**Background**

Electronics and small-assembly shops apply glue, flux and solder paste from syringes. Squeezing by hand gives uneven dots and tips that drip. They need a semi-automatic glue dispenser controller: a bench unit that sends pulses of air to the syringe when a pedal is pressed. No liquid passes through it.

**Goals**

- Manual mode: air for as long as the pedal is down. Automatic mode: one timed shot per press, adjustable from 0.05 to 20 s, however long the pedal is held.
- Shot pressure adjustable from 0.2 to 5 bar and shown on the front.
- Between shots, an adjustable slight vacuum that holds a 150 mm column of liquid of density up to 1.2 kg/l. It can be shut off.
- Air released after each shot leaves outside the housing, muffled.
- Hoses and electrics reached by undoing no more than four screws.

**Constraints**

- 3,000 a year; a middle-priced product.
- Shop air at 6 to 7 bar, dry and filtered. Supply and syringe tubes are 6 mm outside diameter.
- 230 V mains through a detachable earthed cord (IEC 60320 C13 connector). Pedal on a 3.5 mm mono plug. Nothing live within reach without a tool.
- Indoor bench, 10 to 40 °C. The pedal may be held down for a whole shift.
- At most 270 mm wide, 70 mm high (it stands under a shelf) and 250 mm deep over knobs and fittings, without tubes and cords. At most 2.2 kg.
- Withstands 30 N as a tube is pushed home, and a 50 N outward pull at an upper front corner, as when it is picked up by one end.

# The design

### What the brief comes down to

A 150 mm column at 1.2 kg/l needs 1,200 × 9.81 × 0.15 = 1,770 Pa, or about 18 mbar. The line that applies this vacuum also carries each shot's exhaust, at up to 5 bar. The suck-back must therefore be gentle, finely set and proof against pressure.

The mechanical cases are 7 bar inside, 30 N on a tube fitting and 50 N pulling an end off the case.

### Choices that fix the layout

| Question | Taken | Rejected, and why |
|---|---|---|
| Front panel | One row, with the vacuum knob above the outlet; 238 mm wide | Gauge above regulator: 46 + 37 = 83 mm before any gap, over the 70 mm limit |
| Case | Folded steel with open ends, two moulded caps | Steel tray with fixed sides: the regulator with its fittings is 120 mm long and the top opening 109 mm, so it cannot be lowered in level. Moulded shell: a far larger tool, and no earthed guard |
| Vacuum source | Venturi | Electric pump: each shot would vent up to 5 bar into it |
| Vacuum control | Needle in the venturi's supply | Needle in the suction line: it would also throttle the syringe's venting |
| Needle form | Slender tapered pin | Plain 90° cone on a 2 mm seat: one 0.5 mm turn opens π × 2 × 0.5 × 0.71 = 2.2 mm², more than the whole 1.6 mm jet |

Mains inlet, power switch and transformer sit at the left. The air units sit at the right, with the circuit boards between and beside them.

### From supply to syringe and back

Supply air divides between regulator and venturi. Regulated air feeds the gauge and port P of a 3/2 solenoid valve. With the coil on, P feeds the syringe. With it off, the syringe vents through port R into the venturi, then through a 6 × 4 hose to a silencer on the rear wall. The 3 mm throat is wider than the 2.5 mm bore of the inner hoses.

Behind the venturi's barb, 57 mm remains before the exhaust fitting for that hose to bend. This helps to set the 150 mm case depth.

### A vacuum that fingers can set

The vacuum valve is a brass block with the needle at the front and the venturi cartridge at the rear. The pin tapers 1:25 in a 2 mm seat, so each 0.5 mm turn adds about π/2 × 2 × 0.02 = 0.06 mm². Eight turns give the full 4 mm lift.

A 90° cone shuts on the seat's chamfer. A collar meets the end of the bore at full lift, so the needle cannot be unscrewed from outside. Seven bar on the 8 mm bore pushes it outward with 0.7 × 50 = 35 N, which at least 5 mm of M7×0.5 thread holds at under 1 MPa of shear. Both O-rings have 1.5 mm cord in 1.25 mm of room, a 17% squeeze.

### Timing one press

A 555 timer gives 1.1 RC. With 1 MΩ of potentiometer plus 7.5 kΩ and 31.1 µF, the longest shot is 34 s. With 7.5 kΩ and 1.1 µF the shortest is 9 ms. A four-way switch at the rear selects the capacitors. The pedal triggers through a capacitor, so holding it cannot lengthen a shot.

The 3 W coil takes 0.125 A at 24 V, and the timer brings this to about 0.15 A. Dropping about 9 V in the linear regulator then makes 1.35 W, or 23 K on its 17 K/W heat sink.

### A case that opens from behind

The chassis is one sheet: floor, front, a 25 mm top strip and the rear wall. Its edges enter grooves in the caps. The lid slides in from the rear, rests on a rail under the strip and takes two screws.

The sheet is 1 mm thick. Going to 1.5 mm adds about 0.09 m² × 0.5 mm × 7,850 kg/m³ = 0.35 kg, which breaks the mass limit.

The rail's ears also tie the caps. Without them, a pull at the upper front corner lies outside the triangle of the other three screws and pries on them. With the ears, levers of 52 and 42 mm about the line from the floor screw to the middle of the rear pair put 50 × 52 / 42 = 62 N on the ear.

This force acts over the ear's 4.5 mm step, so the rail is 1.5 mm thick. If the cap gives no support, the ear sees 6 × 62 × 4.5 / (9 × 1.5²) = 83 MPa. At 1 mm it would see up to 190 MPa, which may exceed yield. The thicker rail costs about 20 g.

The tube fittings sit low, 10.5 mm above the floor. A 30 mm wide strip of front panel, taken as simply supported over 50 mm, then bends by 30 × 10.5 × 39.5 / 50 = 249 N mm, or about 95 MPa beside the 14.3 mm hole. At mid-height it would see about 143 MPa, near the yield of mild steel.

### Pieces and how they are made

| Piece | Material | Process at 3,000 a year | What it asks of the shape |
|---|---|---|---|
| Chassis | Steel DC01, 1 mm | Turret punch, brake, powder coat | One bend radius; bare earth points |
| Lid, lid rail | Steel DC01, 1 mm; rail 1.5 mm | Laser, brake, powder coat | Holes clear of bends |
| End caps (2) | ABS V0 | Injection moulding | Draft, cored lugs, three slides; alike top and bottom, so one tool serves both ends |
| Knobs (2) | ABS | Injection moulding | Hollow, no slides |
| Gauge clamp | Galvanised steel DX51D, 1.5 mm | Laser, brake | Plain U |
| Vacuum block, needle, venturi | Brass C360 | Turned from bar | Lead-ins for seals, thread reliefs |
| Three boards | FR4 | Etched, drilled, soldered | Room round the screws |
| Label | PET film | Screen printing, steel-rule die | Rounded corners |

Bought: relieving regulator, gauge, solenoid valve, 8 VA transformer, switches, potentiometer, fused inlet, jack, fittings, hoses, silencer and fasteners.

### Building it

1. Weld the rail to the chassis, coat them, then press in standoffs, nuts and earth stud.
2. Fit the outlet with its hose. Bring the regulator in through the open end, then fit the gauge and its clamp.
3. Build and leak-test the vacuum valve on the bench, then fit it with its knob.
4. Fit range board, switches and air inlet. Slide the other boards in from the ends, then fit the potentiometer, its wires already soldered on.
5. Fit exhaust, solenoid valve, mains inlet, jack and transformer. Wire the rest, earth first, and push in the other hoses.
6. Screw on the caps, trim the supply and test. Slide in the lid; fit feet and label.

### Check against the brief

| Target | Verdict |
|---|---|
| Manual, and one shot per press | The mode switch picks pedal or timer; one shot per press to be tested, as the pedal's contact may bounce on release |
| 0.05 to 20 s | 9 ms to 34 s nominal; to be tested with the parts' tolerances |
| 0.2 to 5 bar | Regulator rated 0.1 to 7 bar; 5 bar from a 6 bar line to be tested; gauge too coarse at 0.2 bar |
| 18 mbar, can be shut off | Estimated 25 mbar at two of eight turns with 7 bar; to be tested, also at 6 bar |
| Exhaust outside, muffled | Met: piped to the silencer |
| Four screws at most | Met: two |
| 6 mm tubes, C13 cord, 3.5 mm plug | Met: 6 mm push-in fittings, C14 inlet, 3.5 mm mono jack |
| 7 bar supply | Vacuum block met: 0.7 × 12.4 / (2 × 3.3) = 1.3 MPa, and brass yields above 100 MPa; regulator's inlet rating to be confirmed |
| Nothing live within reach | Met by screwed, earthed steel and V0 caps; earth and insulation tested on each unit |
| Pedal held for a shift, up to 40 °C | To be tested: coil and supply temperature |
| 270 × 70 × 250 mm | Met: 238 × 60 × 222 mm, regulator knob pulled out |
| 2.2 kg | Estimated 1.9 kg; to be weighed |
| 30 N on a tube | Met: about 95 MPa at the front, less at the rear, against DC01's design yield of 140 MPa |
| 50 N at a corner | To be tested before release: the rail's ear carries 62 N over a 4.5 mm step, about 83 MPa if the cap gives no support |
| Middle price | Not costed; parts and labour to be priced before release |

Trade-offs I accept, save two points marked open:

- The venturi uses air whenever it is open, an estimated 12 l/min at two turns, and its vacuum follows the supply pressure.
- The gauge reads in 0.2 bar steps, which is coarse for thin liquids. Open: at class 2.5, usual for this size, it may be 0.25 bar out, more than the lowest shot pressure. It needs a finer gauge that also bears the regulator's 7 bar.
- Time ranges are changed at the rear.
- The outlet hose lies below the vacuum valve. To renew it, the fitting is freed at its nut and drawn back into the case.
- Glue can run back into the hose if the syringe lies down or the vacuum is set too high. The label on the lid therefore reads: "Keep the syringe upright. Connect it with the vacuum shut. Open the vacuum only until the tip stops dripping." Open: a label cannot keep glue out of the valve, so the syringe's line needs a liquid trap, which isn't in the model yet.

design.py (build123d, millimetres) builds the pieces and their assembly, and ends with product, the parts list, where each made piece names the folder of its shop programs. Its other words: bodies: what moves as one, the first standing still; joins: how the copies of a body hold; joints: a tree, each at 0 in the pose drawn; stops: copies that meet at the end of a range; order: each copy with the way it comes from, and how far; show: about six seconds of the product at work; yearly: how many are made in a year; spec: the ratings, loads, sizes and flows of such a product; turn: leaves its place by turning; harnesses: wires and cables with their ends, holds and runs, cut to length. Part 1 of 2:

FILE: design.py
"""Semi-automatic glue dispenser controller: timed pulses of regulated air, with venturi suck-back."""
from math import cos, radians, sin, tan

from build123d import *


# Case
WIDTH, DEPTH, HEIGHT = 238, 155, 60
SHEET, BEND_R, FOOT_H, FOOT_D = 1, 1, 5, 16
CASE_D, CASE_H = 150, 52
FRONT, REAR = -CASE_D / 2, CASE_D / 2
FLOOR, MIDDLE, TOP = FOOT_H + SHEET, FOOT_H + CASE_H / 2, FOOT_H + CASE_H
STRIP, SEAM = 25, 0.5
REAR_TOP = TOP - SHEET - BEND_R - SEAM
LID_FLANGE, RELIEF = 11, 2
RAIL_L, RAIL_T, RAIL_LAP, RAIL_LEDGE, RAIL_LEAD, RAIL_ANGLE = 186, 1.5, 10, 10, 5, 15
EAR_W, EAR_X, EAR_END, EAR_DROP = 9, 97, 113.5, 4.5  # the rail's ends step down under the caps' ledges
LABEL_W, LABEL_D, LABEL_R, LABEL_T, LABEL_AT = 108, 52, 4, 0.2, (58, -22)
FEET = [(x, y) for x in (-88, 88) for y in (-52, 52)]

# End caps
CAP_H, CAP_T, CAP_R, CAP_RIM, CAP_SINK, CAP_DRAFT = 58, 4.5, 2.5, 5, 2, 2
CAP_X = WIDTH / 2 - CAP_T
GROOVE_DEPTH, GROOVE_PLAY = 1.8, 0.3  # takes the edges of chassis and lid
CASE_W = 2 * (CAP_X + GROOVE_DEPTH - GROOVE_PLAY)
FLANGE_W = 2 * (CAP_X - SEAM)
FLARE, FLARE_L = 1, 4  # lead-in at the grooves' mouths and the lid's corners
LEDGE_T, LEDGE_H, LEDGE_DRAFT = 1.5, 12, 0.5
LUG_W, LUG_H, LUG_AXIS, LUG_PILOT, LUG_POCKET = 6.5, 9, 8.5, 2.3, 5.5  # for tapping screws through floor and rear wall
PAD_W, PAD_AXIS, PAD_POCKET = 9.5, 6, 9.3  # for the screw into the rail, its head sunk under the lid
FLOOR_LUG_Y, REAR_LUG_PITCH, SEAT_BOSS_D = -65, 23, 8
CAP_FLOOR_SCREWS = [(s * (CAP_X - LUG_AXIS), FLOOR_LUG_Y) for s in (-1, 1)]
CAP_REAR_SCREWS = [(s * (CAP_X - LUG_AXIS), MIDDLE + i * REAR_LUG_PITCH / 2) for s in (-1, 1) for i in (-1, 1)]
RAIL_SCREWS = [(s * (CAP_X - PAD_AXIS), EAR_W / 2) for s in (-1, 1)]

# Places on the front and on the rear wall: x, z
POWER_AT, MODE_AT, TIMER_AT = (-91.5, 29), (-69, 29), (-44, MIDDLE)
REGULATOR_AT, VACUUM_AT, OUTLET_AT, GAUGE_AT = (8.5, 28), (37.5, 38), (37.5, 16.5), (80.5, MIDDLE)
MAINS_AT, JACK_AT, RANGE_AT = (-76, 27), (-42, 33), (-10, 33)
EXHAUST_AT, VALVE_AT, INLET_AT = (22.5, 36), (61, 33), (91, 16.5)
MAINS_PITCH, RANGE_PITCH, VALVE_PITCH = 40, 26, 14
MAINS_SCREWS = [(MAINS_AT[0] + s * MAINS_PITCH / 2, MAINS_AT[1]) for s in (-1, 1)]
RANGE_SCREWS = [(RANGE_AT[0] + s * RANGE_PITCH / 2, RANGE_AT[1]) for s in (-1, 1)]
VALVE_SCREWS = [(VALVE_AT[0] + s * VALVE_PITCH / 2, VALVE_AT[1]) for s in (-1, 1)]
LID_SCREWS = [(-80, 49.5), (80, 49.5)]
TIMER_TURN, TICKS, TICK_R, TICK, TICK_DEPTH = 300, 11, 11.5, (2, 0.6), 0.2

# Places on the floor: x, y
TRANSFORMER_AT, TRANSFORMER_PITCH, EARTH_AT = (-66, -5), 60, (-54, 50)
TRANSFORMER_SCREWS = [(TRANSFORMER_AT[0] + s * TRANSFORMER_PITCH / 2, TRANSFORMER_AT[1]) for s in (-1, 1)]
BOARD_T, BOARD_EDGE, BOARD_HOLE, STANDOFF_H, STANDOFF_D = 1.6, 4, 3.2, 6, 4.2
TIMER_BOARD, TIMER_BOARD_AT = (52, 50), (-10, 41)
SUPPLY_BOARD, SUPPLY_BOARD_AT = (38, 52), (84.5, -1)
SINK, SINK_X, SINK_BASE, SINK_PIN_D = (11, 24, 25), 8, 3, 1.4  # on the board's right edge, away from the hoses
SINK_PINS = [(SINK_X + SINK_BASE / 2, y) for y in (-9, 9)]
CHIP_TAB, CHIP_HOLE_Z = 1.3, 18  # TO-220
RANGE_BOARD, RANGE_RISE = (34, 24), 4  # its middle lies above the switch
BRIDGE_L, BRIDGE_W, BRIDGE_H = 14, 4, 2.5  # for cable ties
BRIDGES = {"mains": (-98, 14, 90), "panel": (-26, -18, 90), "left": (-12, 9, 0), "right": (40, 9, 0)}  # x, y, angle
VENT, VENTS = (20, 3), [(38, y) for y in range(-28, -3, 6)]  # for cooling
WASHER_T, LUG_T, LOCK_T = 0.8, 0.8, 0.9  # the stack on the earth stud
M3_CLEAR, M3_COARSE, TOOTHED_T = 3.4, 3.6, 0.4  # coarse holes lie beyond a bend

# Bought units
G18, G18_PITCH = 9.73, 0.907  # G1/8, ISO 228
ROCKER_TILT = 22
ROCKER_CUT, ROCKER_DEPTH, ROCKER_TABS = (11, 27.5), 17, (-9, 0, 9)
MAINS_CUT, MAINS_DEPTH, MAINS_PINS = (27.5, 32), 24, {"L": (-7, 3), "N": (7, 3), "E": (0, 7)}  # IEC 60320 C14
SPADE_W, SPADE_T, SPADE_L = 4.8, 0.8, 8  # DIN 46244 tabs
POT_BUSH, POT_END, POT_TAB, POT_LUGS, POT_LUG_Z = 7, 17, 7.8, 17.5, -3.55
POT_BUSH_L, POT_NUT_Z, POT_NUT_H, POT_SLOT = 7, 2, 2.5, (1.3, 2.8)
JACK_NECK, JACK_DEPTH, JACK_TAGS = 6, 14.5, (3.6, -5.4)
RANGE_WINDOW = (14, 12)
BONNET_D, BONNET_PITCH, BONNET_H, RING_D, RING_H = 30, 1.5, 16, 37, 6
REGULATOR_BACK, REGULATOR_PORTS = -47, {"in": (-9.5, -9.5), "out": (9.5, 9.5)}  # two hexagons apart, for the spanner
BULKHEAD_NUT, BULKHEAD_END = 4, 12
BULKHEAD_D, BULKHEAD_BACK = 14, -19
EXHAUST_HEAD, EXHAUST_HOSE, EXHAUST_IN = 9, 6, 17
BEZEL_D, BEZEL_H, DIAL_D, DIAL_Z, GAUGE_TURN = 46, 5, 37.5, 0.5, 270
DIAL_SCREWS, DIAL_SCREW_D = [(-3.8, -8.5), (3.8, -8.5)], 2.8
GAUGE_D, GAUGE_BACK, GAUGE_STUDS, GAUGE_STUD_L, GAUGE_NECK, GAUGE_STEM = 39, -19.5, 28, 9, 12, -35.5
VALVE_W, VALVE_H, VALVE_L, VALVE_PORT_Z, VALVE_PORT_Y = 24, 26, 22, -14, 6.5
COIL_D, COIL_L = 22, 26
HOSE, HOSE_IN, FITTING_D, FITTING_REACH, ELBOW_H, TEE_H, ADAPTER_L = 4, 15, 10.5, 18.5, 12, 13, 17
CORE, BOBBIN = (50, 19, 42), (31, 37, 30)  # EI48 transformer, stack 17

# Gauge clamp: it stands 1 mm off the gauge's back, so the nuts always draw
CLAMP_T, CLAMP_W, CLAMP_SPAN, CLAMP_H, CLAMP_HOLE = 1.5, 38, 45, 21, 14

# Small knobs, pushed on 6 mm D shafts: the flat drives, four crush ribs grip
KNOB_D, KNOB_H, KNOB_TOP, KNOB_WALL, KNOB_DRAFT, KNOB_FLUTES, KNOB_STEP = 16, 16, 2, 1.6, 1, 12, 0.25
SHAFT_D, SHAFT_FLAT, FLAT_L, HUB_D, HUB_L, HUB_PLAY, RIB_R, RIB_GRIP = 6, 4.5, 10, 8.5, 9, 0.1, 0.5, 0.1

# Vacuum valve: depths count from the block's shoulder, which bears on the panel's back through a toothed washer
BLOCK_AF, BLOCK_L, SHOULDER_D, SHOULDER_L, NECK_WASHER = 19, 58, 16, 20, 1
NECK_AF, NECK_NUT = 14, 3
NECK_D, NECK_L, NECK_FLAT = 12, 6, 11  # M12x1; its flat keys it in the panel's D hole
FINE_PITCH, THREAD_H, THREAD_RELIEF = 1, 0.7, 1.5
SEAL_BORE, REAMING, BORE_END, REAMED_TO, SEAL_TO = 8, 0.2, 4, 9, 22
JET_BORE, JET_BORE_TO, CHAMBER_D, CHAMBER_TO, BORE_LEAD = 9, 35.5, 10, 44.5, 1  # each O-ring passes the ports in a wider bore
PORT_D, PORT_PITCH, PORT_STUD, SUPPLY_PORT, SUCTION_PORT = 5, 0.8, 4, 26, 42  # M5
NEEDLE_D, NEEDLE_PITCH, NEEDLE_LIFT, NEEDLE_OUT = 7, 0.5, 4, 21
NEEDLE_TURN, NEEDLE_START = 360 * NEEDLE_LIFT / NEEDLE_PITCH, NECK_L - NEEDLE_LIFT
STOP_D, STOP_AT, LAND_D, LAND_FROM, LAND_TO = 7.6, BORE_END + NEEDLE_LIFT, 7.9, 14, 21
GLAND_D, GLAND_AT, GLAND_W, CORD = 5.5, 18.5, 2, 1.5  # for an O-ring 5.5 x 1.5, squeezed 17%
SEAT_D, SEAT_AT, SEAT_L, NOSE_D = 2, 30, 7, 4  # a 90 degree cone shuts on the seat's chamfer and cannot wedge
PIN_D, PIN_L, PIN_TAPER = SEAT_D - 0.01, 5.5, 1 / 25  # at 7 bar: 4 mbar at half a turn, 25 at two, 270 at eight
CHAMFER = 0.5
PIN_AT, TIP_D = SEAT_AT + CHAMFER, PIN_D - PIN_L * PIN_TAPER

# Venturi cartridge, with the needle's seat in its nose: depths count from the block's rear face
VENTURI_D, VENTURI_IN, VENTURI_TAPPED, VENTURI_L = 12, 9.5, 11, BLOCK_L - SEAT_AT  # M12x1
VENTURI_AF, VENTURI_HEAD, MOUTH_D = 17, 4, 12.4
GASKET_D, GASKET_T, COLLAR_L = 16, 1.5, 0.7  # the collar centres the ring and stays 0.8 off the block
JET_LAND, JET_GLAND, JET_GLAND_AT = 8.9, 6.5, VENTURI_L - 2.5  # for an O-ring 6.5 x 1.5, squeezed 17%
JET_D, CROSS_D, THROAT_D = 1.6, 3, 3
BARB_TIP, BARB_D, BARB_NECK, BARB_CONE, BARB_NECK_L, BARB_L = 3.8, 5.2, 4.6, 4.5, 2.9, 8  # for a 6 x 4 hose
BARB_AT = GASKET_T + VENTURI_HEAD

UP, DOWN = (Align.CENTER, Align.CENTER, Align.MIN), (Align.CENTER, Align.CENTER, Align.MAX)


def point(d):
    """Height of a 118 degree drill's point."""
    return d / 2 / tan(radians(59))


def drilled(d, depth):
    """A drilled hole from z = 0 downward, with its point."""
    with BuildPart(mode=Mode.PRIVATE) as hole:
        with BuildSketch(Plane.XZ):
            Polygon((0, 0), (0, -depth - point(d)), (d / 2, -depth), (d / 2, 0), align=None)
        revolve(axis=Axis.Z)
    return hole.part


def board_holes(size, at=(0, 0)):
    return [(at[0] + i * (size[0] / 2 - BOARD_EDGE), at[1] + j * (size[1] / 2 - BOARD_EDGE)) for i in (-1, 1) for j in (-1, 1)]


# Openings of the chassis: place, and diameter or size
STANDOFFS = board_holes(TIMER_BOARD, TIMER_BOARD_AT) + board_holes(SUPPLY_BOARD, SUPPLY_BOARD_AT)
FLOOR_HOLES = [(EARTH_AT, 4), *[(p, STANDOFF_D) for p in STANDOFFS + TRANSFORMER_SCREWS], *[(p, M3_COARSE) for p in CAP_FLOOR_SCREWS]]
FRONT_HOLES = [(TIMER_AT, POT_BUSH + 0.3), (REGULATOR_AT, BONNET_D + 0.5), (OUTLET_AT, BULKHEAD_D + 0.3), (GAUGE_AT, GAUGE_D + 1)]
REAR_HOLES = [(JACK_AT, JACK_NECK + 0.3), *[(p, BULKHEAD_D + 0.3) for p in (INLET_AT, EXHAUST_AT)],
              *[(p, STANDOFF_D) for p in RANGE_SCREWS + LID_SCREWS], *[(p, M3_COARSE) for p in MAINS_SCREWS + VALVE_SCREWS + CAP_REAR_SCREWS]]
FRONT_WINDOWS = [(POWER_AT, ROCKER_CUT), (MODE_AT, ROCKER_CUT), ((TIMER_AT[0] - POT_TAB, TIMER_AT[1]), POT_SLOT)]
REAR_WINDOWS = [(MAINS_AT, MAINS_CUT), (RANGE_AT, RANGE_WINDOW)]
NECK_HOLE = (NECK_D + 0.3, NECK_FLAT + 0.3)
TICK_ANGLES = [90 - TIMER_TURN / 2 + i * TIMER_TURN / (TICKS - 1) for i in range(TICKS)]
TICK_PLACES = [((TIMER_AT[0] + TICK_R * cos(radians(a)), TIMER_AT[1] + TICK_R * sin(radians(a))), a) for a in TICK_ANGLES]


# ---------------------------------------------------------------- made pieces
def folded(*corners, t=SHEET):
    """Section of a bent sheet, from the corners of its middle line; the inside radius is one thickness."""
    with BuildSketch(mode=Mode.PRIVATE) as section:
        with BuildLine():
            FilletPolyline(*corners, radius=1.5 * t)
        trace(line_width=t)
    return section.sketch


def d_shape(d, over_flat):
    """A circle with a flat toward +y."""
    with BuildSketch(mode=Mode.PRIVATE) as shape:
        Circle(d / 2)
        with Locations((0, over_flat)):
            Rectangle(2 * d, d, mode=Mode.SUBTRACT)
    return shape.sketch


def make_chassis():
    half = SHEET / 2
    with BuildPart() as chassis:
        with BuildSketch(Plane.YZ):
            add(folded((FRONT + STRIP, TOP - half), (FRONT + half, TOP - half), (FRONT + half, FLOOR - half),
                       (REAR - half, FLOOR - half), (REAR - half, REAR_TOP)))
        extrude(amount=CASE_W / 2, both=True)
        for z, mode in ((FLOOR, Mode.ADD), (FOOT_H, Mode.SUBTRACT)):  # embossed seats for the caps' lugs
            with Locations((0, 0, z)), Locations(*CAP_FLOOR_SCREWS):
                Cone(SEAT_BOSS_D / 2 + GROOVE_PLAY, SEAT_BOSS_D / 2, GROOVE_PLAY, align=UP, mode=mode)
        front_face, rear_inside = Plane.XZ.offset(-FRONT), Plane.XZ.offset(SHEET - REAR)
        for face, holes, windows in ((front_face, FRONT_HOLES, FRONT_WINDOWS), (rear_inside, REAR_HOLES, REAR_WINDOWS),
                                     (Plane.XY.offset(FLOOR), FLOOR_HOLES, [])):
            with BuildSketch(face):
                for at, d in holes:
                    with Locations(at):
                        Circle(d / 2)
                for at, size in windows:
                    with Locations(at):
                        Rectangle(*size)
            extrude(amount=SHEET, both=True, mode=Mode.SUBTRACT)
        with BuildSketch(Plane.XY.offset(FLOOR)), Locations(*VENTS):
            SlotOverall(*VENT)
        extrude(amount=-SHEET, mode=Mode.SUBTRACT)
        with BuildSketch(front_face), Locations(Location(VACUUM_AT, -90)):
            add(d_shape(*NECK_HOLE))
        extrude(amount=-SHEET, mode=Mode.SUBTRACT)
        with BuildSketch(front_face), Locations(*[Location(*place) for place in TICK_PLACES]):  # the timer's scale
            Rectangle(*TICK)
        extrude(amount=-TICK_DEPTH, mode=Mode.SUBTRACT)
        for x, y, angle in BRIDGES.values():
            place, end = Location((x, y, FLOOR), angle), BRIDGE_L / 2
            arch = [(-end, 0), (BRIDGE_H - end, BRIDGE_H), (end - BRIDGE_H, BRIDGE_H), (end, 0)]
            with Locations(place):
                Box(BRIDGE_L, BRIDGE_W, SHEET, align=DOWN, mode=Mode.SUBTRACT)
            with BuildSketch(Plane(place * Rot(90, 0, 0))):
                Polygon(*[(u, v - SHEET) for u, v in arch], *arch[::-1], align=None)
            extrude(amount=BRIDGE_W / 2, both=True)
    return chassis.part


def make_lid():
    half, edge, end = SHEET / 2, FRONT + STRIP + SEAM, REAR - BEND_R - RELIEF
    with BuildPart() as lid:
        with BuildSketch(Plane.YZ):
            add(folded((edge, TOP - half), (REAR + half, TOP - half), (REAR + half, TOP - LID_FLANGE)))
        extrude(amount=FLANGE_W / 2, both=True)
        with BuildSketch(Plane.XY.offset(TOP)):  # the edges that slide in the caps' grooves
            Polygon((FLANGE_W / 2, edge), (CASE_W / 2, edge + FLARE_L), (CASE_W / 2, end), (FLANGE_W / 2, end), align=None)
            mirror(about=Plane.YZ)
        extrude(amount=SHEET, dir=(0, 0, -1))
        with Locations(Plane.XZ.offset(-REAR)), Locations(*LID_SCREWS):
            Hole(M3_COARSE / 2, SHEET)
    return lid.part


def make_lid_rail():
    """Spot welded under the top strip, whose edge is y = 0. The lid rides up its lead-in, and its ears tie the caps together."""
    half, slope = RAIL_T / 2, radians(RAIL_ANGLE)
    ear = [(EAR_X, half), (EAR_X + EAR_DROP, half - EAR_DROP), (EAR_END, half - EAR_DROP)]
    with BuildPart() as rail:
        with BuildSketch(Plane.YZ):
            add(folded((-RAIL_LAP, half), (RAIL_LEDGE, half), (RAIL_LEDGE + RAIL_LEAD * cos(slope), half - RAIL_LEAD * sin(slope)), t=RAIL_T))
        extrude(amount=RAIL_L / 2, both=True)
        with BuildSketch(Plane.XZ.offset(-EAR_W / 2)):
            add(folded(*[(-x, z) for x, z in reversed(ear)], *ear, t=RAIL_T))
        extrude(amount=EAR_W / 2, both=True)
        with Locations(*RAIL_SCREWS):  # for clinch nuts; they also locate it in the welding jig
            Hole(STANDOFF_D / 2)
    return rail.part


def lug(wide, high, axis, hole, pocket):
    """A cored block on the cap's ledge for a screw along y, with its seat on y = 0. A slide forms seat, hole and pocket."""
    with BuildPart(mode=Mode.PRIVATE) as block:
        with BuildSketch(Plane.XY.offset(GROOVE_DEPTH)):
            Rectangle(wide, 2 * high)
        extrude(amount=-LEDGE_H - GROOVE_DEPTH, taper=LEDGE_DRAFT)
        chamfer(block.edges().filter_by(Axis.X).group_by(Axis.Z)[0], 0.8)
        split(bisect_by=Plane.XZ)
    with BuildPart(mode=Mode.PRIVATE) as cores:
        with BuildSketch(Plane.XZ), Locations((0, -GROOVE_PLAY)):
            RectangleRounded(wide - 2 * LEDGE_T, pocket - GROOVE_PLAY, 0.8, align=(Align.CENTER, Align.MAX))
        extrude(amount=high - LEDGE_T, taper=1)
        with Locations(Location((0, 0, -axis), (90, 0, 0))):
            Cylinder(hole / 2, high, align=UP)
    return block.part, cores.part


# Seats of the lugs in the cap's own axes, and their sizes
LEDGE_TOP = CASE_H / 2 - SHEET - GROOVE_PLAY
SCREW_LUG, RAIL_PAD = (LUG_W, LUG_H, LUG_AXIS, LUG_PILOT, LUG_POCKET), (PAD_W, EAR_DROP - GROOVE_PLAY, PAD_AXIS, M3_COARSE, PAD_POCKET)
CAP_LUGS = [entry for s in (-1, 1) for entry in (((FLOOR_LUG_Y, s * LEDGE_TOP), 90 - s * 90, SCREW_LUG),
                                                 ((FRONT + STRIP + EAR_W / 2, s * LEDGE_TOP), 90 - s * 90, RAIL_PAD),
                                                 ((REAR - SHEET, s * REAR_LUG_PITCH / 2), -90, SCREW_LUG))]


def make_end_cap():
    """Inner face on z = 0, +x to the rear. It is alike at top and bottom, so one moulding serves both ends."""
    groove = SHEET + 2 * GROOVE_PLAY
    outer = (CASE_D + 2 * GROOVE_PLAY, CASE_H + 2 * GROOVE_PLAY)
    inner = [size - 2 * groove for size in outer]
    with BuildPart() as cap:
        with BuildSketch():
            RectangleRounded(DEPTH, CAP_H, CAP_R)
        extrude(amount=CAP_T, taper=CAP_DRAFT)
        with BuildSketch(Plane.XY.offset(CAP_T)):
            RectangleRounded(DEPTH - 2 * CAP_RIM, CAP_H - 2 * CAP_RIM, 1.5)
        extrude(amount=-CAP_SINK, taper=3, mode=Mode.SUBTRACT)
        fillet(cap.edges().group_by(Axis.Z)[-1], 0.4)
        with BuildSketch():
            RectangleRounded(*outer, BEND_R + SHEET)
            RectangleRounded(*inner, BEND_R, mode=Mode.SUBTRACT)
            with Locations((DEPTH / 2, 0)), GridLocations(0, CASE_H - SHEET, 1, 2):  # runs out at the rear for the lid
                Rectangle(2 * CAP_RIM, groove)
                Polygon((-FLARE_L, groove / 2), (-FLARE_L, -groove / 2), (0, -groove / 2 - FLARE), (0, groove / 2 + FLARE), align=None)
        extrude(amount=GROOVE_DEPTH, mode=Mode.SUBTRACT)
        with BuildSketch():  # ledge inside the case, which stiffens the cap
            RectangleRounded(*inner, BEND_R)
        extrude(amount=-LEDGE_H, taper=LEDGE_DRAFT)
        with BuildSketch():
            RectangleRounded(*[size - 2 * LEDGE_T for size in inner], 0.5)
        extrude(amount=-LEDGE_H, taper=-LEDGE_DRAFT, mode=Mode.SUBTRACT)
        for at, angle, sizes in CAP_LUGS:
            block, cores = lug(*sizes)
            add(Location(at, angle) * block)
            add(Location(at, angle) * cores, mode=Mode.SUBTRACT)
    return cap.part


def make_label():
    """Printed: Keep the syringe upright. Connect it with the vacuum shut. Open the vacuum only until the tip stops dripping."""
    with BuildPart() as label:
        with BuildSketch():
            RectangleRounded(LABEL_W, LABEL_D, LABEL_R)
        extrude(amount=LABEL_T)
    return label.part


def make_gauge_clamp():
    """The legs stand on the back of the panel; nuts on the gauge's studs draw the bezel against its front."""
    leg, half = (CLAMP_SPAN - CLAMP_T) / 2, CLAMP_T / 2
    with BuildPart() as clamp:
        with BuildSketch(Plane.YZ):
            add(folded((-leg, CLAMP_H), (-leg, half), (leg, half), (leg, CLAMP_H), t=CLAMP_T))
        extrude(amount=CLAMP_W / 2, both=True)
        Hole(CLAMP_HOLE / 2)
        with GridLocations(0, GAUGE_STUDS, 1, 2):
            Hole(M3_CLEAR / 2)
    return clamp.part


def make_knob():
    ceiling, lean = KNOB_H - KNOB_TOP, tan(radians(KNOB_DRAFT))
    top = KNOB_D / 2 - ceiling * lean
    with BuildPart() as knob:
        Cone(KNOB_D / 2, top, ceiling, align=UP)
        with PolarLocations(KNOB_D / 2 + 3.85, KNOB_FLUTES, 15), Locations(Rot(0, -KNOB_DRAFT, 0)):
            Cylinder(4, 3 * KNOB_H, mode=Mode.SUBTRACT)  # shallow flutes
        Cylinder(top - KNOB_STEP, KNOB_H, align=UP)  # plain cap
        fillet(knob.edges().sort_by(Axis.Z)[-1], 0.4)
        with Locations((0, KNOB_D / 2 - 0.2)):  # index rib
            Cone(0.8, 0.6, 6, align=UP)
        Cone(KNOB_D / 2 - KNOB_WALL, top - KNOB_WALL, ceiling, align=UP, mode=Mode.SUBTRACT)
        with Locations((0, 0, ceiling)):
            Cone(HUB_D / 2 - HUB_L * lean, HUB_D / 2, HUB_L, align=DOWN)
        fillet(knob.edges().filter_by_position(Axis.Z, ceiling - 0.1, ceiling + 0.1).filter_by(
            lambda edge: edge.is_closed and edge.radius < top - 1), 0.5)
        with BuildSketch(Plane.XY.offset(ceiling)):
            add(d_shape(SHAFT_D + HUB_PLAY, SHAFT_FLAT + HUB_PLAY))
        extrude(amount=-HUB_L, taper=-KNOB_DRAFT / 2, mode=Mode.SUBTRACT)
        with BuildSketch(Plane.XY.offset(ceiling)):  # crush ribs, without draft: two on the flat and two opposite
            with Locations((0, SHAFT_FLAT - SHAFT_D / 2 + RIB_R - RIB_GRIP)), GridLocations(SHAFT_D / 2, 0, 2, 1):
                Circle(RIB_R)
            with PolarLocations(SHAFT_D / 2 + RIB_R - RIB_GRIP, 2, 225, 180):
                Circle(RIB_R)
        extrude(amount=-HUB_L)
    return knob.part


# The block's bore from the rear: diameter, depth
BORE = [(MOUTH_D, BLOCK_L), (VENTURI_D - FINE_PITCH, BLOCK_L - THREAD_H), (VENTURI_D - FINE_PITCH, CHAMBER_TO + BORE_LEAD), (CHAMBER_D, CHAMBER_TO),
        (CHAMBER_D, JET_BORE_TO + BORE_LEAD), (JET_BORE, JET_BORE_TO), (JET_BORE, SEAL_TO + BORE_LEAD), (SEAL_BORE, SEAL_TO)]


def make_vacuum_block():
    """Needle and venturi go in from the rear, so the bore's end keeps the needle in; the suction port meets the venturi's cross hole."""
    neck, shoulder = NECK_D / 2, SHOULDER_D / 2
    with BuildPart() as block:
        with BuildSketch(Plane.XY.offset(-BLOCK_L)):
            RegularPolygon(BLOCK_AF / 2, 6, major_radius=False, rotation=30)
        extrude(amount=BLOCK_L - SHOULDER_L)
        with BuildSketch(Plane.XZ):
            Polygon((0, -SHOULDER_L), (shoulder, -SHOULDER_L), (shoulder, 0), (neck, 0), (neck, NECK_L - THREAD_H),
                    (neck - THREAD_H, NECK_L), (0, NECK_L), align=None)
        revolve(axis=Axis.Z)
        with BuildSketch(Plane.XZ):
            Polygon((0, -BLOCK_L), *[(d / 2, -depth) for d, depth in BORE], (SEAL_BORE / 2, -REAMED_TO), (0, -REAMED_TO), align=None)
        revolve(axis=Axis.Z, mode=Mode.SUBTRACT)
        with Locations(Location((0, 0, -BLOCK_L), (180, 0, 0))):
            Hole(VENTURI_D / 2, VENTURI_TAPPED)
            Hole((SEAL_BORE - REAMING) / 2, BLOCK_L - BORE_END)
            Hole(NEEDLE_D / 2)
        with Locations((NECK_FLAT, 0)):
            Box(NECK_D, NECK_D, NECK_L, align=UP, mode=Mode.SUBTRACT)
        with Locations(Plane.YZ), Locations((0, -SUPPLY_PORT), (0, -SUCTION_PORT)):
            Cylinder(PORT_D / 2, BLOCK_AF, align=UP, mode=Mode.SUBTRACT)
    return block.part


def make_needle():
    """Its O-ring and thread are fitted with silicone grease, so that fingertips turn it with about 25 N mm."""
    shaft, thread, stop, land, nose = SHAFT_D / 2, NEEDLE_D / 2, STOP_D / 2, LAND_D / 2, NOSE_D / 2
    with BuildPart() as needle:
        with BuildSketch(Plane.XZ):
            Polygon((0, -PIN_AT - PIN_L), (TIP_D / 2, -PIN_AT - PIN_L), (PIN_D / 2, -PIN_AT), (nose, nose - PIN_D / 2 - PIN_AT),
                    (nose, -LAND_TO), (land - 0.3, -LAND_TO), (land, CHAMFER - LAND_TO), (land, -LAND_FROM), (stop, CHAMFER - LAND_FROM),
                    (stop, -STOP_AT), (shaft, -STOP_AT), (shaft, THREAD_RELIEF - STOP_AT), (thread, THREAD_RELIEF - STOP_AT),
                    (thread, NEEDLE_START - CHAMFER), (shaft, NEEDLE_START), (shaft, NEEDLE_OUT - CHAMFER), (shaft - CHAMFER, NEEDLE_OUT),
                    (0, NEEDLE_OUT), align=None)
            with Locations((GLAND_D / 2, -GLAND_AT)):
                Rectangle(LAND_D, GLAND_W, align=(Align.MIN, Align.CENTER), mode=Mode.SUBTRACT)
        revolve(axis=Axis.Z)
        with Locations((0, SHAFT_FLAT, NEEDLE_OUT)):
            Box(SHAFT_D, SHAFT_D, FLAT_L, align=DOWN, mode=Mode.SUBTRACT)
    return needle.part


def make_venturi():
    """The block's rear face is z = 0. The jet crosses the suction hole into the throat and drags air along to the exhaust hose."""
    land, thread, root, collar = JET_LAND / 2, VENTURI_D / 2, VENTURI_D / 2 - THREAD_H, GASKET_T - COLLAR_L
    corner, tip = VENTURI_AF / 2 + 2, BARB_AT + BARB_L
    with BuildPart() as venturi:
        with BuildSketch(Plane.XZ):
            Polygon((0, -VENTURI_L), (land - 0.3, -VENTURI_L), (land, CHAMFER - VENTURI_L), (land, -VENTURI_IN), (root, -VENTURI_IN),
                    (thread, THREAD_H - VENTURI_IN), (thread, GASKET_T), (corner, GASKET_T), (corner, BARB_AT - 1.2),
                    (VENTURI_AF / 2 - 0.2, BARB_AT), (BARB_D / 2, BARB_AT), (BARB_D / 2, tip - BARB_CONE), (BARB_TIP / 2, tip), (0, tip), align=None)
            for r, top, wide in ((JET_GLAND / 2, GLAND_W / 2 - JET_GLAND_AT, GLAND_W), (root, collar, THREAD_RELIEF),
                                 (BARB_NECK / 2, BARB_AT + BARB_NECK_L, BARB_NECK_L)):
                with Locations((r, top)):
                    Rectangle(thread, wide, align=(Align.MIN, Align.MAX), mode=Mode.SUBTRACT)
        revolve(axis=Axis.Z)
        with BuildSketch():
            RegularPolygon(VENTURI_AF / 2, 6, major_radius=False)
        extrude(amount=VENTURI_L, both=True, mode=Mode.INTERSECT)
        add(Pos(0, 0, tip) * drilled(THROAT_D, tip + BLOCK_L - SUCTION_PORT), mode=Mode.SUBTRACT)
        with Locations(Location((0, 0, -VENTURI_L), (180, 0, 0))):
            CounterSinkHole(SEAT_D / 2, SEAT_D / 2 + CHAMFER, SEAT_L, 90)
        Hole(JET_D / 2)
        with Locations(Location((0, 0, SUCTION_PORT - BLOCK_L), (0, 90, 0))):
            Hole(CROSS_D / 2)
    return venturi.part


def bare_board(size, holes, middle=(0, 0), pins=()):
    with BuildPart() as board:
        with BuildSketch():
            with Locations(middle):
                Rectangle(*size)
            with Locations(*holes):
                Circle(BOARD_HOLE / 2, mode=Mode.SUBTRACT)
            for at in pins:
                with Locations(at):
                    Circle(SINK_PIN_D / 2 + 0.05, mode=Mode.SUBTRACT)
        extrude(amount=BOARD_T)
    return board.part


def make_timer_board():
    return bare_board(TIMER_BOARD, board_holes(TIMER_BOARD))


def make_supply_board():
    return bare_board(SUPPLY_BOARD, board_holes(SUPPLY_BOARD), pins=SINK_PINS)


def make_range_board():
    return bare_board(RANGE_BOARD, [(-RANGE_PITCH / 2, 0), (RANGE_PITCH / 2, 0)], (0, RANGE_RISE))


# ---------------------------------------------------------------- bought units, by their outsides
def make_rocker_housing():
    wide, long = ROCKER_CUT
    with BuildPart() as housing:
        Box(14.5, 30.5, 2, align=UP)
        chamfer(housing.edges().group_by(Axis.Z)[-1], 0.5)
        Box(wide - 0.3, long - 0.3, ROCKER_DEPTH, align=DOWN)
        with BuildSketch(Plane.YZ):  # snap wedges
            Polygon((long / 2 - 0.2, -11), (long / 2 + 0.6, -3), (long / 2 + 0.1, -SHEET), (long / 2 - 0.2, -SHEET), align=None)
            mirror(about=Plane.YZ)
        extrude(amount=2.5, both=True)
        Box(9, 22.8, 18, mode=Mode.SUBTRACT)
        Cylinder(0.65, 10, rotation=(0, 90, 0), mode=Mode.SUBTRACT)
        with Locations(*[(0, y, -ROCKER_DEPTH) for y in ROCKER_TABS]):
            Box(SPADE_W, SPADE_T, SPADE_L, align=DOWN)
    return housing.part


def make_rocker():
    with BuildPart() as rocker:
        with BuildSketch(Plane.YZ):
            Circle(11.2)
            with Locations((0, -13)):
                Rectangle(24, 20, mode=Mode.SUBTRACT)
            with Locations((0, 45.8)):  # hollow for the finger
                Circle(40, mode=Mode.SUBTRACT)
        extrude(amount=4.3, both=True)
        Cylinder(0.6, 9.9, rotation=(0, 90, 0))
    return rocker.part


def make_pot_body():
    """z = 0 is the panel's back."""
    with BuildPart() as body:
        Cylinder(8.25, 8.5, align=DOWN)
        fillet(body.edges().sort_by(Axis.Z)[0], 0.8)
        Cylinder(POT_BUSH / 2, POT_BUSH_L, align=UP)
        chamfer(body.edges().sort_by(Axis.Z)[-1], 0.3)
        with Locations((0, 0, -1.5)):
            Cylinder(SHAFT_D / 2 + 0.06, POT_END, align=UP, mode=Mode.SUBTRACT)
        with Locations((POT_TAB, 0, 0.5)):  # locating tab
            Box(0.9, 2.4, 2)
        with Locations((0, -6.25, POT_LUG_Z + 0.95)):
            Box(14, 12.5, 1.4)
        with GridLocations(5, 0, 3, 1):
            with Locations((0, -POT_LUGS / 2, POT_LUG_Z)):
                Box(2.2, POT_LUGS, 0.5)
            with Locations((0, 1 - POT_LUGS, POT_LUG_Z)):
                Cylinder(0.6, 1, mode=Mode.SUBTRACT)
    return body.part


def make_pot_shaft():
    with BuildPart() as shaft, Locations((0, 0, POT_END)):
        Cylinder(SHAFT_D / 2, POT_END + SHEET + 1.4, align=DOWN)
        chamfer(shaft.edges().sort_by(Axis.Z)[-1], CHAMFER)
        with Locations((0, SHAFT_FLAT)):
            Box(SHAFT_D, SHAFT_D, FLAT_L, align=DOWN, mode=Mode.SUBTRACT)
    return shaft.part


def make_pot_nut():
    with BuildPart() as nut:
        with Locations((0, 0, POT_NUT_Z)):  # its washer
            Cylinder(5.8, 0.5, align=UP)
        with BuildSketch(Plane.XY.offset(POT_NUT_Z)):
            RegularPolygon(10 / 2, 6, major_radius=False)
        extrude(amount=POT_NUT_H)
        Hole(POT_BUSH / 2 + 0.03)
    return nut.part


def make_regulator_body():
    """Sold sealed: the knob loads a spring on a diaphragm, which opens a poppet until the outlet balances it."""
    with BuildPart() as body, Locations((0, 0, REGULATOR_BACK)):
        Box(36, 36, 26, align=UP)
        chamfer(body.edges().filter_by(Axis.Z), 4)
        with Locations(*REGULATOR_PORTS.values()):  # G1/8 ports
            Cylinder(G18 / 2, 8.5, align=UP, mode=Mode.SUBTRACT)
    return body.part


def make_regulator_bonnet():
    with BuildPart() as bonnet:
        with Locations((0, 0, -SHEET)):
            Cylinder(17.5, 20, align=DOWN)
            Cylinder(BONNET_D / 2, BONNET_H + SHEET, align=UP)  # M30x1.5
        chamfer(bonnet.edges().sort_by(Axis.Z)[-1], 0.8)
        with BuildSketch(Plane.XZ), Locations((BONNET_D / 2, (RING_H + BONNET_H) / 2)), GridLocations(0, BONNET_PITCH, 1, 5):
            Polygon((-0.8, 0), (0.2, -0.6), (0.2, 0.6), align=None)  # the turns in front of the nut, as rings
        revolve(axis=Axis.Z, mode=Mode.SUBTRACT)
        Cylinder(10, BONNET_H + 18, align=UP)
    return bonnet.part


def make_regulator_knob():
    high = 26
    with BuildPart() as knob:
        Cone(13.7, 12.8, high, align=UP)
        fillet(knob.edges().sort_by(Axis.Z)[-1], 2.5)
        with PolarLocations(16.4, 10), Locations(Rot(0, -2, 0)):  # flutes
            Cylinder(3.2, 36, mode=Mode.SUBTRACT)
        with BuildSketch(Plane.XY.offset(high)):
            Circle(9)
            Circle(3.5, mode=Mode.SUBTRACT)
            Circle(2.2)
        extrude(amount=-0.5, mode=Mode.SUBTRACT)
        Cylinder(10.05, 22, align=UP, mode=Mode.SUBTRACT)
    return knob.part


def make_ring_nut():
    with BuildPart() as nut:
        with BuildSketch():
            Circle(RING_D / 2)
            with PolarLocations(RING_D / 2, 54):
                Circle(0.7)
        extrude(amount=RING_H)
        with Locations((0, 0, RING_H)):
            CounterSinkHole(BONNET_D / 2, BONNET_D / 2 + 1)
    return nut.part


def make_gauge_case():
    with BuildPart() as case:
        Cylinder(BEZEL_D / 2, BEZEL_H, align=UP)
        fillet(case.edges().sort_by(Axis.Z)[-1], 1.2)
        Cylinder(GAUGE_D / 2, -GAUGE_BACK, align=DOWN)
        fillet(case.edges().sort_by(Axis.Z)[0], 3)
        with Locations((0, 0, BEZEL_H)):
            Hole(DIAL_D / 2, BEZEL_H)
        chamfer(case.edges().group_by(Axis.Z)[-1].sort_by(SortBy.RADIUS)[0], 0.5)
        with Locations(*DIAL_SCREWS):
            Cylinder(DIAL_SCREW_D / 2, DIAL_Z + 0.6, align=UP)
        with Locations((0, 0, GAUGE_BACK)):
            Cylinder(GAUGE_NECK / 2, 7, align=DOWN)
            Cylinder(G18 / 2, GAUGE_BACK - GAUGE_STEM, align=DOWN)
            with GridLocations(0, GAUGE_STUDS, 1, 2):
                Cylinder(3 / 2, GAUGE_STUD_L, align=DOWN)
        with Locations((0, 0, GAUGE_STEM)):
            Hole(1, 10)
        Cylinder(0.5, DIAL_Z + 2, align=UP)
    return case.part


def make_gauge_dial():
    with BuildPart() as dial:
        with BuildSketch():
            Circle(DIAL_D / 2)
            Circle(1, mode=Mode.SUBTRACT)
            with Locations(*DIAL_SCREWS):
                Circle(DIAL_SCREW_D / 2, mode=Mode.SUBTRACT)
            for radius, count, long in ((12.2, 51, 1.2), (11.7, 11, 2.2), (14.1, 31, 1.4), (14.7, 4, 2.6)):  # bar inside, psi outside
                with PolarLocations(radius, count, 90 - GAUGE_TURN / 2, GAUGE_TURN, endpoint=True):
                    Rectangle(long, 0.25, mode=Mode.SUBTRACT)
        extrude(amount=DIAL_Z)
    return dial.part


def make_gauge_pointer():
    with BuildPart() as pointer:
        with BuildSketch():
            Polygon((-8.5, 1.5), (-8.5, -1.5), (15.5, -0.2), (15.5, 0.2), align=None)
        extrude(amount=0.4)
        Cylinder(2.5, 1.5, align=UP)
        Cylinder(0.53, 1, align=UP, mode=Mode.SUBTRACT)
    return pointer.part


def make_bulkhead():
    """Push-in union: 6 mm tube outside, 4 mm inside."""
    with BuildPart() as body:
        with BuildSketch(Plane.XY.offset(-SHEET)):
            RegularPolygon(17 / 2, 6, major_radius=False)
        extrude(amount=-4)
        Cylinder(BULKHEAD_D / 2, 2 * BULKHEAD_NUT + 2)  # M14x1
        Cylinder(6.2, BULKHEAD_END, align=UP)
        chamfer(body.edges().sort_by(Axis.Z)[-1], 0.4)
        Cylinder(FITTING_D / 2, -BULKHEAD_BACK, align=DOWN)
        with Locations((0, 0, BULKHEAD_END)):
            CounterBoreHole(3.05, 4, 5.5, 14)
        with Locations((0, 0, BULKHEAD_END - 5.5)):  # room for the collar's barb
            Cylinder(4.45, 2, align=UP, mode=Mode.SUBTRACT)
        with Locations(Location((0, 0, BULKHEAD_BACK), (180, 0, 0))):
            CounterBoreHole(1.5, HOSE / 2 + 0.1, HOSE_IN)
    return body.part


def make_exhaust_fitting():
    """Bulkhead with its hexagon and a G1/8 port outside, and its nut and a 6 mm push-in socket inside."""
    with BuildPart() as body:
        with BuildSketch():
            RegularPolygon(17 / 2, 6, major_radius=False)
        extrude(amount=EXHAUST_HEAD)
        Cylinder(BULKHEAD_D / 2, 2 * BULKHEAD_NUT, align=DOWN)  # M14x1
        Cylinder(6.2, -BULKHEAD_BACK, align=DOWN)
        with Locations((0, 0, EXHAUST_HEAD)):
            CounterBoreHole(2.25, G18 / 2, 8.5)
        with Locations((0, 0, BULKHEAD_BACK)):
            Hole(EXHAUST_HOSE / 2 + 0.1, EXHAUST_IN)
    return body.part


def make_silencer():
    """Air leaves through the pores of its sintered cone."""
    with BuildPart() as silencer:
        with BuildSketch():
            RegularPolygon(13 / 2, 6, major_radius=False)
        extrude(amount=4)
        Cone(6, 4, 18, align=UP)
        fillet(silencer.edges().sort_by(Axis.Z)[-1], 1)
        Cylinder(G18 / 2, 6, align=DOWN)
        with Locations((0, 0, -6)):
            Hole(2.75, 22)
    return silencer.part


def make_release_collar():
    with BuildPart() as collar:
        with Locations((0, 0, 1)):
            Cylinder(6.3, 2.4, align=UP)
            fillet(collar.edges().sort_by(Axis.Z)[-1], 0.6)
            Cylinder(3.95, 5.5, align=DOWN)
        with Locations((0, 0, -4.5)):
            Cylinder(4.4, 1, align=UP)
        Hole(3.05)
    return collar.part


def push_in(thread, long, hexagon, high, ways):
    """A swivelling fitting on a male stud; its tube sockets leave from one point."""
    with BuildPart() as fitting:
        with BuildSketch():
            RegularPolygon(hexagon / 2, 6, major_radius=False)
        extrude(amount=4)
        Cylinder(thread / 2, long, align=DOWN)
        Cylinder(3.8, high, align=UP)
        with Locations((0, 0, high)):
            Sphere(FITTING_D / 2)
        sockets = [Location((0, 0, high), way) for way in ways]
        with Locations(*sockets):
            Cylinder(FITTING_D / 2 - 0.25, FITTING_REACH, align=UP)
        with Locations(*sockets), Locations((0, 0, FITTING_REACH)):
            CounterBoreHole(1.25, HOSE / 2 + 0.1, HOSE_IN, FITTING_REACH)
        Hole(1.4, high + 1.5)
    return fitting.part


def make_elbow():
    return push_in(PORT_D, PORT_STUD, 8, ELBOW_H, [(0, 90, 0)])


def make_tee():
    return push_in(G18, 6, 13, TEE_H, [(0, 90, 0), (0, 0, 0)])


def make_gauge_adapter():
    with BuildPart() as adapter:
        with BuildSketch(Plane.XY.offset(2)):
            RegularPolygon(13 / 2, 6, major_radius=False)
        extrude(amount=-9)
        Cylinder(FITTING_D / 2, ADAPTER_L, align=UP)
        Cylinder(G18 / 2, 7, align=DOWN, mode=Mode.SUBTRACT)
        with Locations((0, 0, ADAPTER_L)):
            CounterBoreHole(1.25, HOSE / 2 + 0.1, HOSE_IN)
    return adapter.part


VALVE_PORTS = {name: Location((side * VALVE_W / 2, y, VALVE_PORT_Z), (0, side * 90, 90 - side * 90))
               for name, side, y in (("P", -1, 0), ("A", 1, -VALVE_PORT_Y), ("R", 1, VALVE_PORT_Y))}


def make_valve_body():
    """Sold sealed: at rest a spring joins A to R, the suck-back; with the coil on, P is joined to A."""
    with BuildPart() as body:
        with Locations((0, 0, -SHEET)):
            Box(VALVE_W, VALVE_H, VALVE_L, align=DOWN)
            with GridLocations(VALVE_PITCH, 0, 2, 1):
                Hole(3 / 2, 7)
        with Locations(*VALVE_PORTS.values()):
            Hole(PORT_D / 2, 6)
        with Locations((0, 0, -SHEET - VALVE_L - COIL_L)):  # core tube and coil nut
            Cylinder(4, COIL_L, align=UP)
            Cylinder(6, 4, align=DOWN)
    return body.part


def make_valve_coil():
    with BuildPart() as coil, Locations((0, 0, -SHEET - VALVE_L)):
        Cylinder(COIL_D / 2, COIL_L, align=DOWN)
        Hole(4)
    return coil.part


def make_mains_inlet():
    with BuildPart() as inlet:
        with BuildSketch():
            RectangleRounded(31, 36, 2)
            SlotOverall(50, 10)
        extrude(amount=3)
        with BuildSketch():
            RectangleRounded(MAINS_CUT[0] - 0.4, MAINS_CUT[1] - 0.4, 2.3)
        extrude(amount=-MAINS_DEPTH)
        with BuildSketch(Plane.XY.offset(3)), Locations((0, 5)):
            Polygon((-12.3, -8.3), (12.3, -8.3), (12.3, 3.3), (7.3, 8.3), (-7.3, 8.3), (-12.3, 3.3), align=None)
        extrude(amount=-16.5, mode=Mode.SUBTRACT)
        with Locations(*MAINS_PINS.values()):
            with Locations((0, 0, 1.5)):
                Box(2, 4, 15.5, align=DOWN)
            with Locations((0, 0, -MAINS_DEPTH)):
                Box(SPADE_T, SPADE_W, SPADE_L, align=DOWN)
        with Locations((0, 0, 3)), GridLocations(MAINS_PITCH, 0, 2, 1):
            CounterSinkHole(M3_CLEAR / 2, 3.36, counter_sink_angle=90)
        with BuildSketch(Plane.XY.offset(3)), Locations((0, -10.2)):  # fuse drawer
            Rectangle(24, 8)
            Rectangle(23, 7, mode=Mode.SUBTRACT)
        extrude(amount=-1.5, mode=Mode.SUBTRACT)
    return inlet.part


def make_jack():
    with BuildPart() as jack:
        with Locations((0, -0.75, -SHEET)):
            Box(9, 10.5, 10, align=DOWN)
        with Locations((0, 0, -SHEET)):
            Cylinder(JACK_NECK / 2, 4.5, align=UP)
            Hole(1.8, 9.5)  # for a 3.5 mm plug
        with Locations(*[(0, y, -JACK_DEPTH) for y in JACK_TAGS]):
            Box(1.2, 0.3, 4, align=UP)
    return jack.part


def make_transformer():
    with BuildPart() as transformer:
        Box(*CORE, align=UP)
        Box(TRANSFORMER_PITCH + 10, 14, 1, align=UP)
        with GridLocations(TRANSFORMER_PITCH, 0, 2, 1):
            Hole(M3_COARSE / 2)
        with BuildSketch(Plane.XY.offset((CORE[2] - BOBBIN[2]) / 2)):
            RectangleRounded(*BOBBIN[:2], 4)
        extrude(amount=BOBBIN[2])
    return transformer.part


def make_heat_sink():
    """In the supply board's axes, standing on z = 0."""
    deep, wide, high = SINK
    with BuildPart() as sink:
        with BuildSketch(), Locations((SINK_X, 0)):
            Rectangle(SINK_BASE, wide, align=(Align.MIN, Align.CENTER))
            with GridLocations(0, (wide - 1) / 5, 1, 6):
                Rectangle(deep, 1, align=(Align.MIN, Align.CENTER))
        extrude(amount=high)
        with Locations(*SINK_PINS):
            Cylinder(SINK_PIN_D / 2, 3, align=DOWN)
        with Locations(Location((SINK_X, 0, CHIP_HOLE_Z), (0, 90, 0))):
            Hole(3 / 2)
    return sink.part


def make_voltage_regulator():
    """TO-220, its tab on the sink. The leads end at the board's face."""
    on_sink = (Align.MAX, Align.CENTER, Align.MIN)
    with BuildPart() as chip:
        with Locations((SINK_X, 0, CHIP_HOLE_Z - 12.8)):
            Box(CHIP_TAB, 10, 15.6, align=on_sink)
            Box(4.4, 10, 9.2, align=on_sink)
        with Locations((SINK_X - 2.9, 0)), GridLocations(0, 2.54, 1, 3):
            Box(0.5, 1.4, CHIP_HOLE_Z / 2, align=on_sink)
        with Locations(Location((SINK_X, 0, CHIP_HOLE_Z), (0, 90, 0))):
            Hole(M3_COARSE / 2)
    return chip.part


# ---------------------------------------------------------------- standard parts
def make_screw(d, long, head_d, head_h):
    with BuildPart() as screw:
        Cylinder(head_d / 2, head_h, align=UP)
        fillet(screw.edges().sort_by(Axis.Z)[-1], head_h / 2)
        Cylinder(d / 2, long, align=DOWN)
        with Locations((0, 0, head_h)), PolarLocations(0, 2, 0, 180):
            Box(d, d / 5, head_h, mode=Mode.SUBTRACT)
    return screw.part


def make_countersunk_screw():
    with BuildPart() as screw:
        Cone(1.5, 3.36, 1.86, align=DOWN)
        Cylinder(1.5, 10, align=DOWN)
        with BuildSketch():
            RegularPolygon(1, 6, major_radius=False)
        extrude(amount=-1.3, mode=Mode.SUBTRACT)
    return screw.part


def make_nut(d, flats, high):
    with BuildPart() as nut:
        Cylinder(0.58 * flats, high, align=UP)
        chamfer(nut.edges().filter_by(GeomType.CIRCLE), 0.05 * flats)
        with BuildSketch():
            RegularPolygon(flats / 2, 6, major_radius=False)
            Circle(d / 2, mode=Mode.SUBTRACT)
        extrude(amount=high, mode=Mode.INTERSECT)
    return nut.part


def make_round(d, high, bore=0):
    with BuildPart() as part:
        Cylinder(d / 2, high, align=UP)
        if bore:
            Hole(bore / 2)
    return part.part


def make_lock_nut(d, flats, high, overall):
    with BuildPart() as nut:
        add(make_nut(d, flats, high))
        Cylinder(0.46 * flats, overall, align=UP)
        Hole(d / 2)
    return nut.part


def make_clinch_nut():
    with BuildPart() as nut:
        Cylinder(6.3 / 2, 1.5, align=UP)
        Cylinder(STANDOFF_D / 2, 0.9, align=DOWN)
        Hole(3 / 2)
    return nut.part


def make_o_ring(bore):
    with BuildPart() as ring:
        Torus((bore + CORD) / 2, CORD / 2)
    return ring.part


def make_foot():
    with BuildPart() as foot:
        Cone(0.42 * FOOT_D, FOOT_D / 2, FOOT_H, align=DOWN)
    return foot.part


# ---------------------------------------------------------------- places
def front(at, out=0, turn=0):
    return Location((at[0], FRONT - out, at[1]), (90, 0, turn))


def rear(at, out=0):
    return Location((at[0], REAR + out, at[1]), (90, 180, 0))

FLIP = Rot(180, 0, 0)
BOARD_Z = FOOT_H + STANDOFF_H
RAIL, SUPPLY_TOP = Pos(0, FRONT + STRIP, TOP - SHEET - RAIL_T), Pos(*SUPPLY_BOARD_AT, BOARD_Z + BOARD_T)
BLOCK, TIMER_SHAFT = front(VACUUM_AT, -SHEET - NECK_WASHER), front(TIMER_AT, 0, TIMER_TURN / 2)
NEEDLE, VENTURI = BLOCK * Rot(0, 0, 90), BLOCK * Pos(0, 0, -BLOCK_L) * FLIP
KNOBS = [shaft * Pos(0, 0, tip + KNOB_TOP - KNOB_H) for shaft, tip in ((TIMER_SHAFT, POT_END), (NEEDLE, NEEDLE_OUT))]
TEES = {name: front(REGULATOR_AT, REGULATOR_BACK) * Location(REGULATOR_PORTS[name], swivel) * FLIP for name, swivel in (("in", -6), ("out", 160))}
ELBOWS = {"jet": BLOCK * Location((BLOCK_AF / 2, 0, -SUPPLY_PORT), (0, 90, -43)),
          "suction": BLOCK * Location((BLOCK_AF / 2, 0, -SUCTION_PORT), (0, 90, 0)),
          **{name: rear(VALVE_AT) * port for name, port in VALVE_PORTS.items()}}
ADAPTER = front(GAUGE_AT, GAUGE_STEM) * FLIP
TRANSFORMER = Pos(*TRANSFORMER_AT, FLOOR)

if __name__ == "__main__":
    cap, knob, housing, rocker, foot = make_end_cap(), make_knob(), make_rocker_housing(), make_rocker(), make_foot()
    bulkhead, collar, elbow, tee = make_bulkhead(), make_release_collar(), make_elbow(), make_tee()
    m3, tapping, sunk = make_screw(3, 6, 5.6, 2.4), make_screw(2.9, 9.5, 5.5, 2.4), make_countersunk_screw()
    nut3, nut14 = make_lock_nut(3, 5.5, 2.4, 4), make_nut(BULKHEAD_D, 17, BULKHEAD_NUT)
    standoff, toothed, clinch = make_round(STANDOFF_D, STANDOFF_H, 3), make_round(6, TOOTHED_T, 3.2), make_clinch_nut()
    air_ports = [front(OUTLET_AT), rear(INLET_AT)]
    assembly = Compound(children=[
        Location() * make_chassis(),  # Chassis-1
        Location() * make_lid(),  # Lid-1
        RAIL * make_lid_rail(),  # Lid rail-1
        *[Plane((s * CAP_X, 0, MIDDLE), (0, 1, 0), (s, 0, 0)).location * cap for s in (-1, 1)],  # End cap
        *[Pos(*at, FOOT_H + GROOVE_PLAY) * FLIP * tapping for at in CAP_FLOOR_SCREWS],  # Cap screw
        *[rear(at) * tapping for at in CAP_REAR_SCREWS],  # Cap screw
        *[RAIL * Pos(*at, RAIL_T + LEDGE_T - EAR_DROP) * m3 for at in RAIL_SCREWS],  # Rail screw
        *[rear(at, -SHEET) * FLIP * clinch for at in LID_SCREWS],  # Clinch nut
        *[Pos(*at, FOOT_H) * FLIP * clinch for at in TRANSFORMER_SCREWS],  # Clinch nut
        *[RAIL * Pos(*at, -EAR_DROP) * FLIP * clinch for at in RAIL_SCREWS],  # Clinch nut
        *[rear(at, SHEET) * toothed for at in LID_SCREWS],  # Toothed washer
        *[rear(at, SHEET + TOOTHED_T) * m3 for at in LID_SCREWS],  # Lid screw
        Pos(*LABEL_AT, TOP) * make_label(),  # Label-1
        *[Pos(*at, FOOT_H) * foot for at in FEET],  # Foot
        front(POWER_AT) * housing,  # Power switch-1
        front(POWER_AT) * Rot(ROCKER_TILT, 0, 0) * rocker,  # Power rocker-1
        front(MODE_AT) * housing,  # Mode switch-1
        front(MODE_AT) * Rot(ROCKER_TILT, 0, 0) * rocker,  # Mode rocker-1
        front(TIMER_AT, -SHEET, 180) * make_pot_body(),  # Potentiometer-1
        TIMER_SHAFT * make_pot_shaft(),  # Potentiometer shaft-1
        front(TIMER_AT, -POT_NUT_Z) * make_pot_nut(),  # Potentiometer nut-1
        *[place * knob for place in KNOBS],  # Knob
        front(REGULATOR_AT) * make_regulator_body(),  # Regulator body-1
        front(REGULATOR_AT) * make_regulator_bonnet(),  # Regulator bonnet-1
        front(REGULATOR_AT, BONNET_H) * make_regulator_knob(),  # Regulator knob-1
        front(REGULATOR_AT) * make_ring_nut(),  # Ring nut-1
        BLOCK * make_vacuum_block(),  # Vacuum block-1
        BLOCK * make_round(20.5, NECK_WASHER, 13),  # Neck washer-1
        front(VACUUM_AT, 0, -10) * make_nut(NECK_D, NECK_AF, NECK_NUT),  # Neck nut-1
        NEEDLE * make_needle(),  # Needle-1
        BLOCK * Pos(0, 0, -GLAND_AT) * make_o_ring(GLAND_D),  # O-ring-1
        VENTURI * make_venturi(),  # Venturi-1
        VENTURI * Pos(0, 0, -JET_GLAND_AT) * make_o_ring(JET_GLAND),  # Jet O-ring-1
        VENTURI * make_round(GASKET_D, GASKET_T, VENTURI_D + 0.2),  # Sealing ring-1
        front(GAUGE_AT) * make_gauge_case(),  # Gauge case-1
        front(GAUGE_AT) * make_gauge_dial(),  # Gauge dial-1
        front(GAUGE_AT, DIAL_Z + 1, 90 + GAUGE_TURN / 2) * make_gauge_pointer(),  # Gauge pointer-1
        front(GAUGE_AT, BEZEL_H - 1.6) * make_round(DIAL_D, 1),  # Gauge window-1
        front(GAUGE_AT, -SHEET - CLAMP_H) * make_gauge_clamp(),  # Gauge clamp-1
        *[front(GAUGE_AT, -SHEET - CLAMP_H) * Pos(0, s * GAUGE_STUDS / 2) * FLIP * nut3 for s in (-1, 1)],  # Gauge nut
        ADAPTER * make_gauge_adapter(),  # Gauge fitting-1
        *[place * bulkhead for place in air_ports],  # Bulkhead fitting
        *[place * Pos(0, 0, BULKHEAD_END) * collar for place in air_ports],  # Release collar
        *[place * Rot(0, 0, -17) * nut14 for place in air_ports],  # Bulkhead nut
        rear(EXHAUST_AT) * make_exhaust_fitting(),  # Exhaust fitting-1
        rear(EXHAUST_AT, -SHEET) * FLIP * Rot(0, 0, 30) * nut14,  # Bulkhead nut-3
        rear(EXHAUST_AT, EXHAUST_HEAD) * make_silencer(),  # Silencer-1
        *[place * tee for place in TEES.values()],  # Tee fitting
        *[place * elbow for place in ELBOWS.values()],  # Elbow fitting
        rear(VALVE_AT) * make_valve_body(),  # Solenoid valve-1
        rear(VALVE_AT) * make_valve_coil(),  # Solenoid coil-1
        *[rear(at) * toothed for at in VALVE_SCREWS],  # Toothed washer
        *[rear(at, TOOTHED_T) * m3 for at in VALVE_SCREWS],  # Valve screw
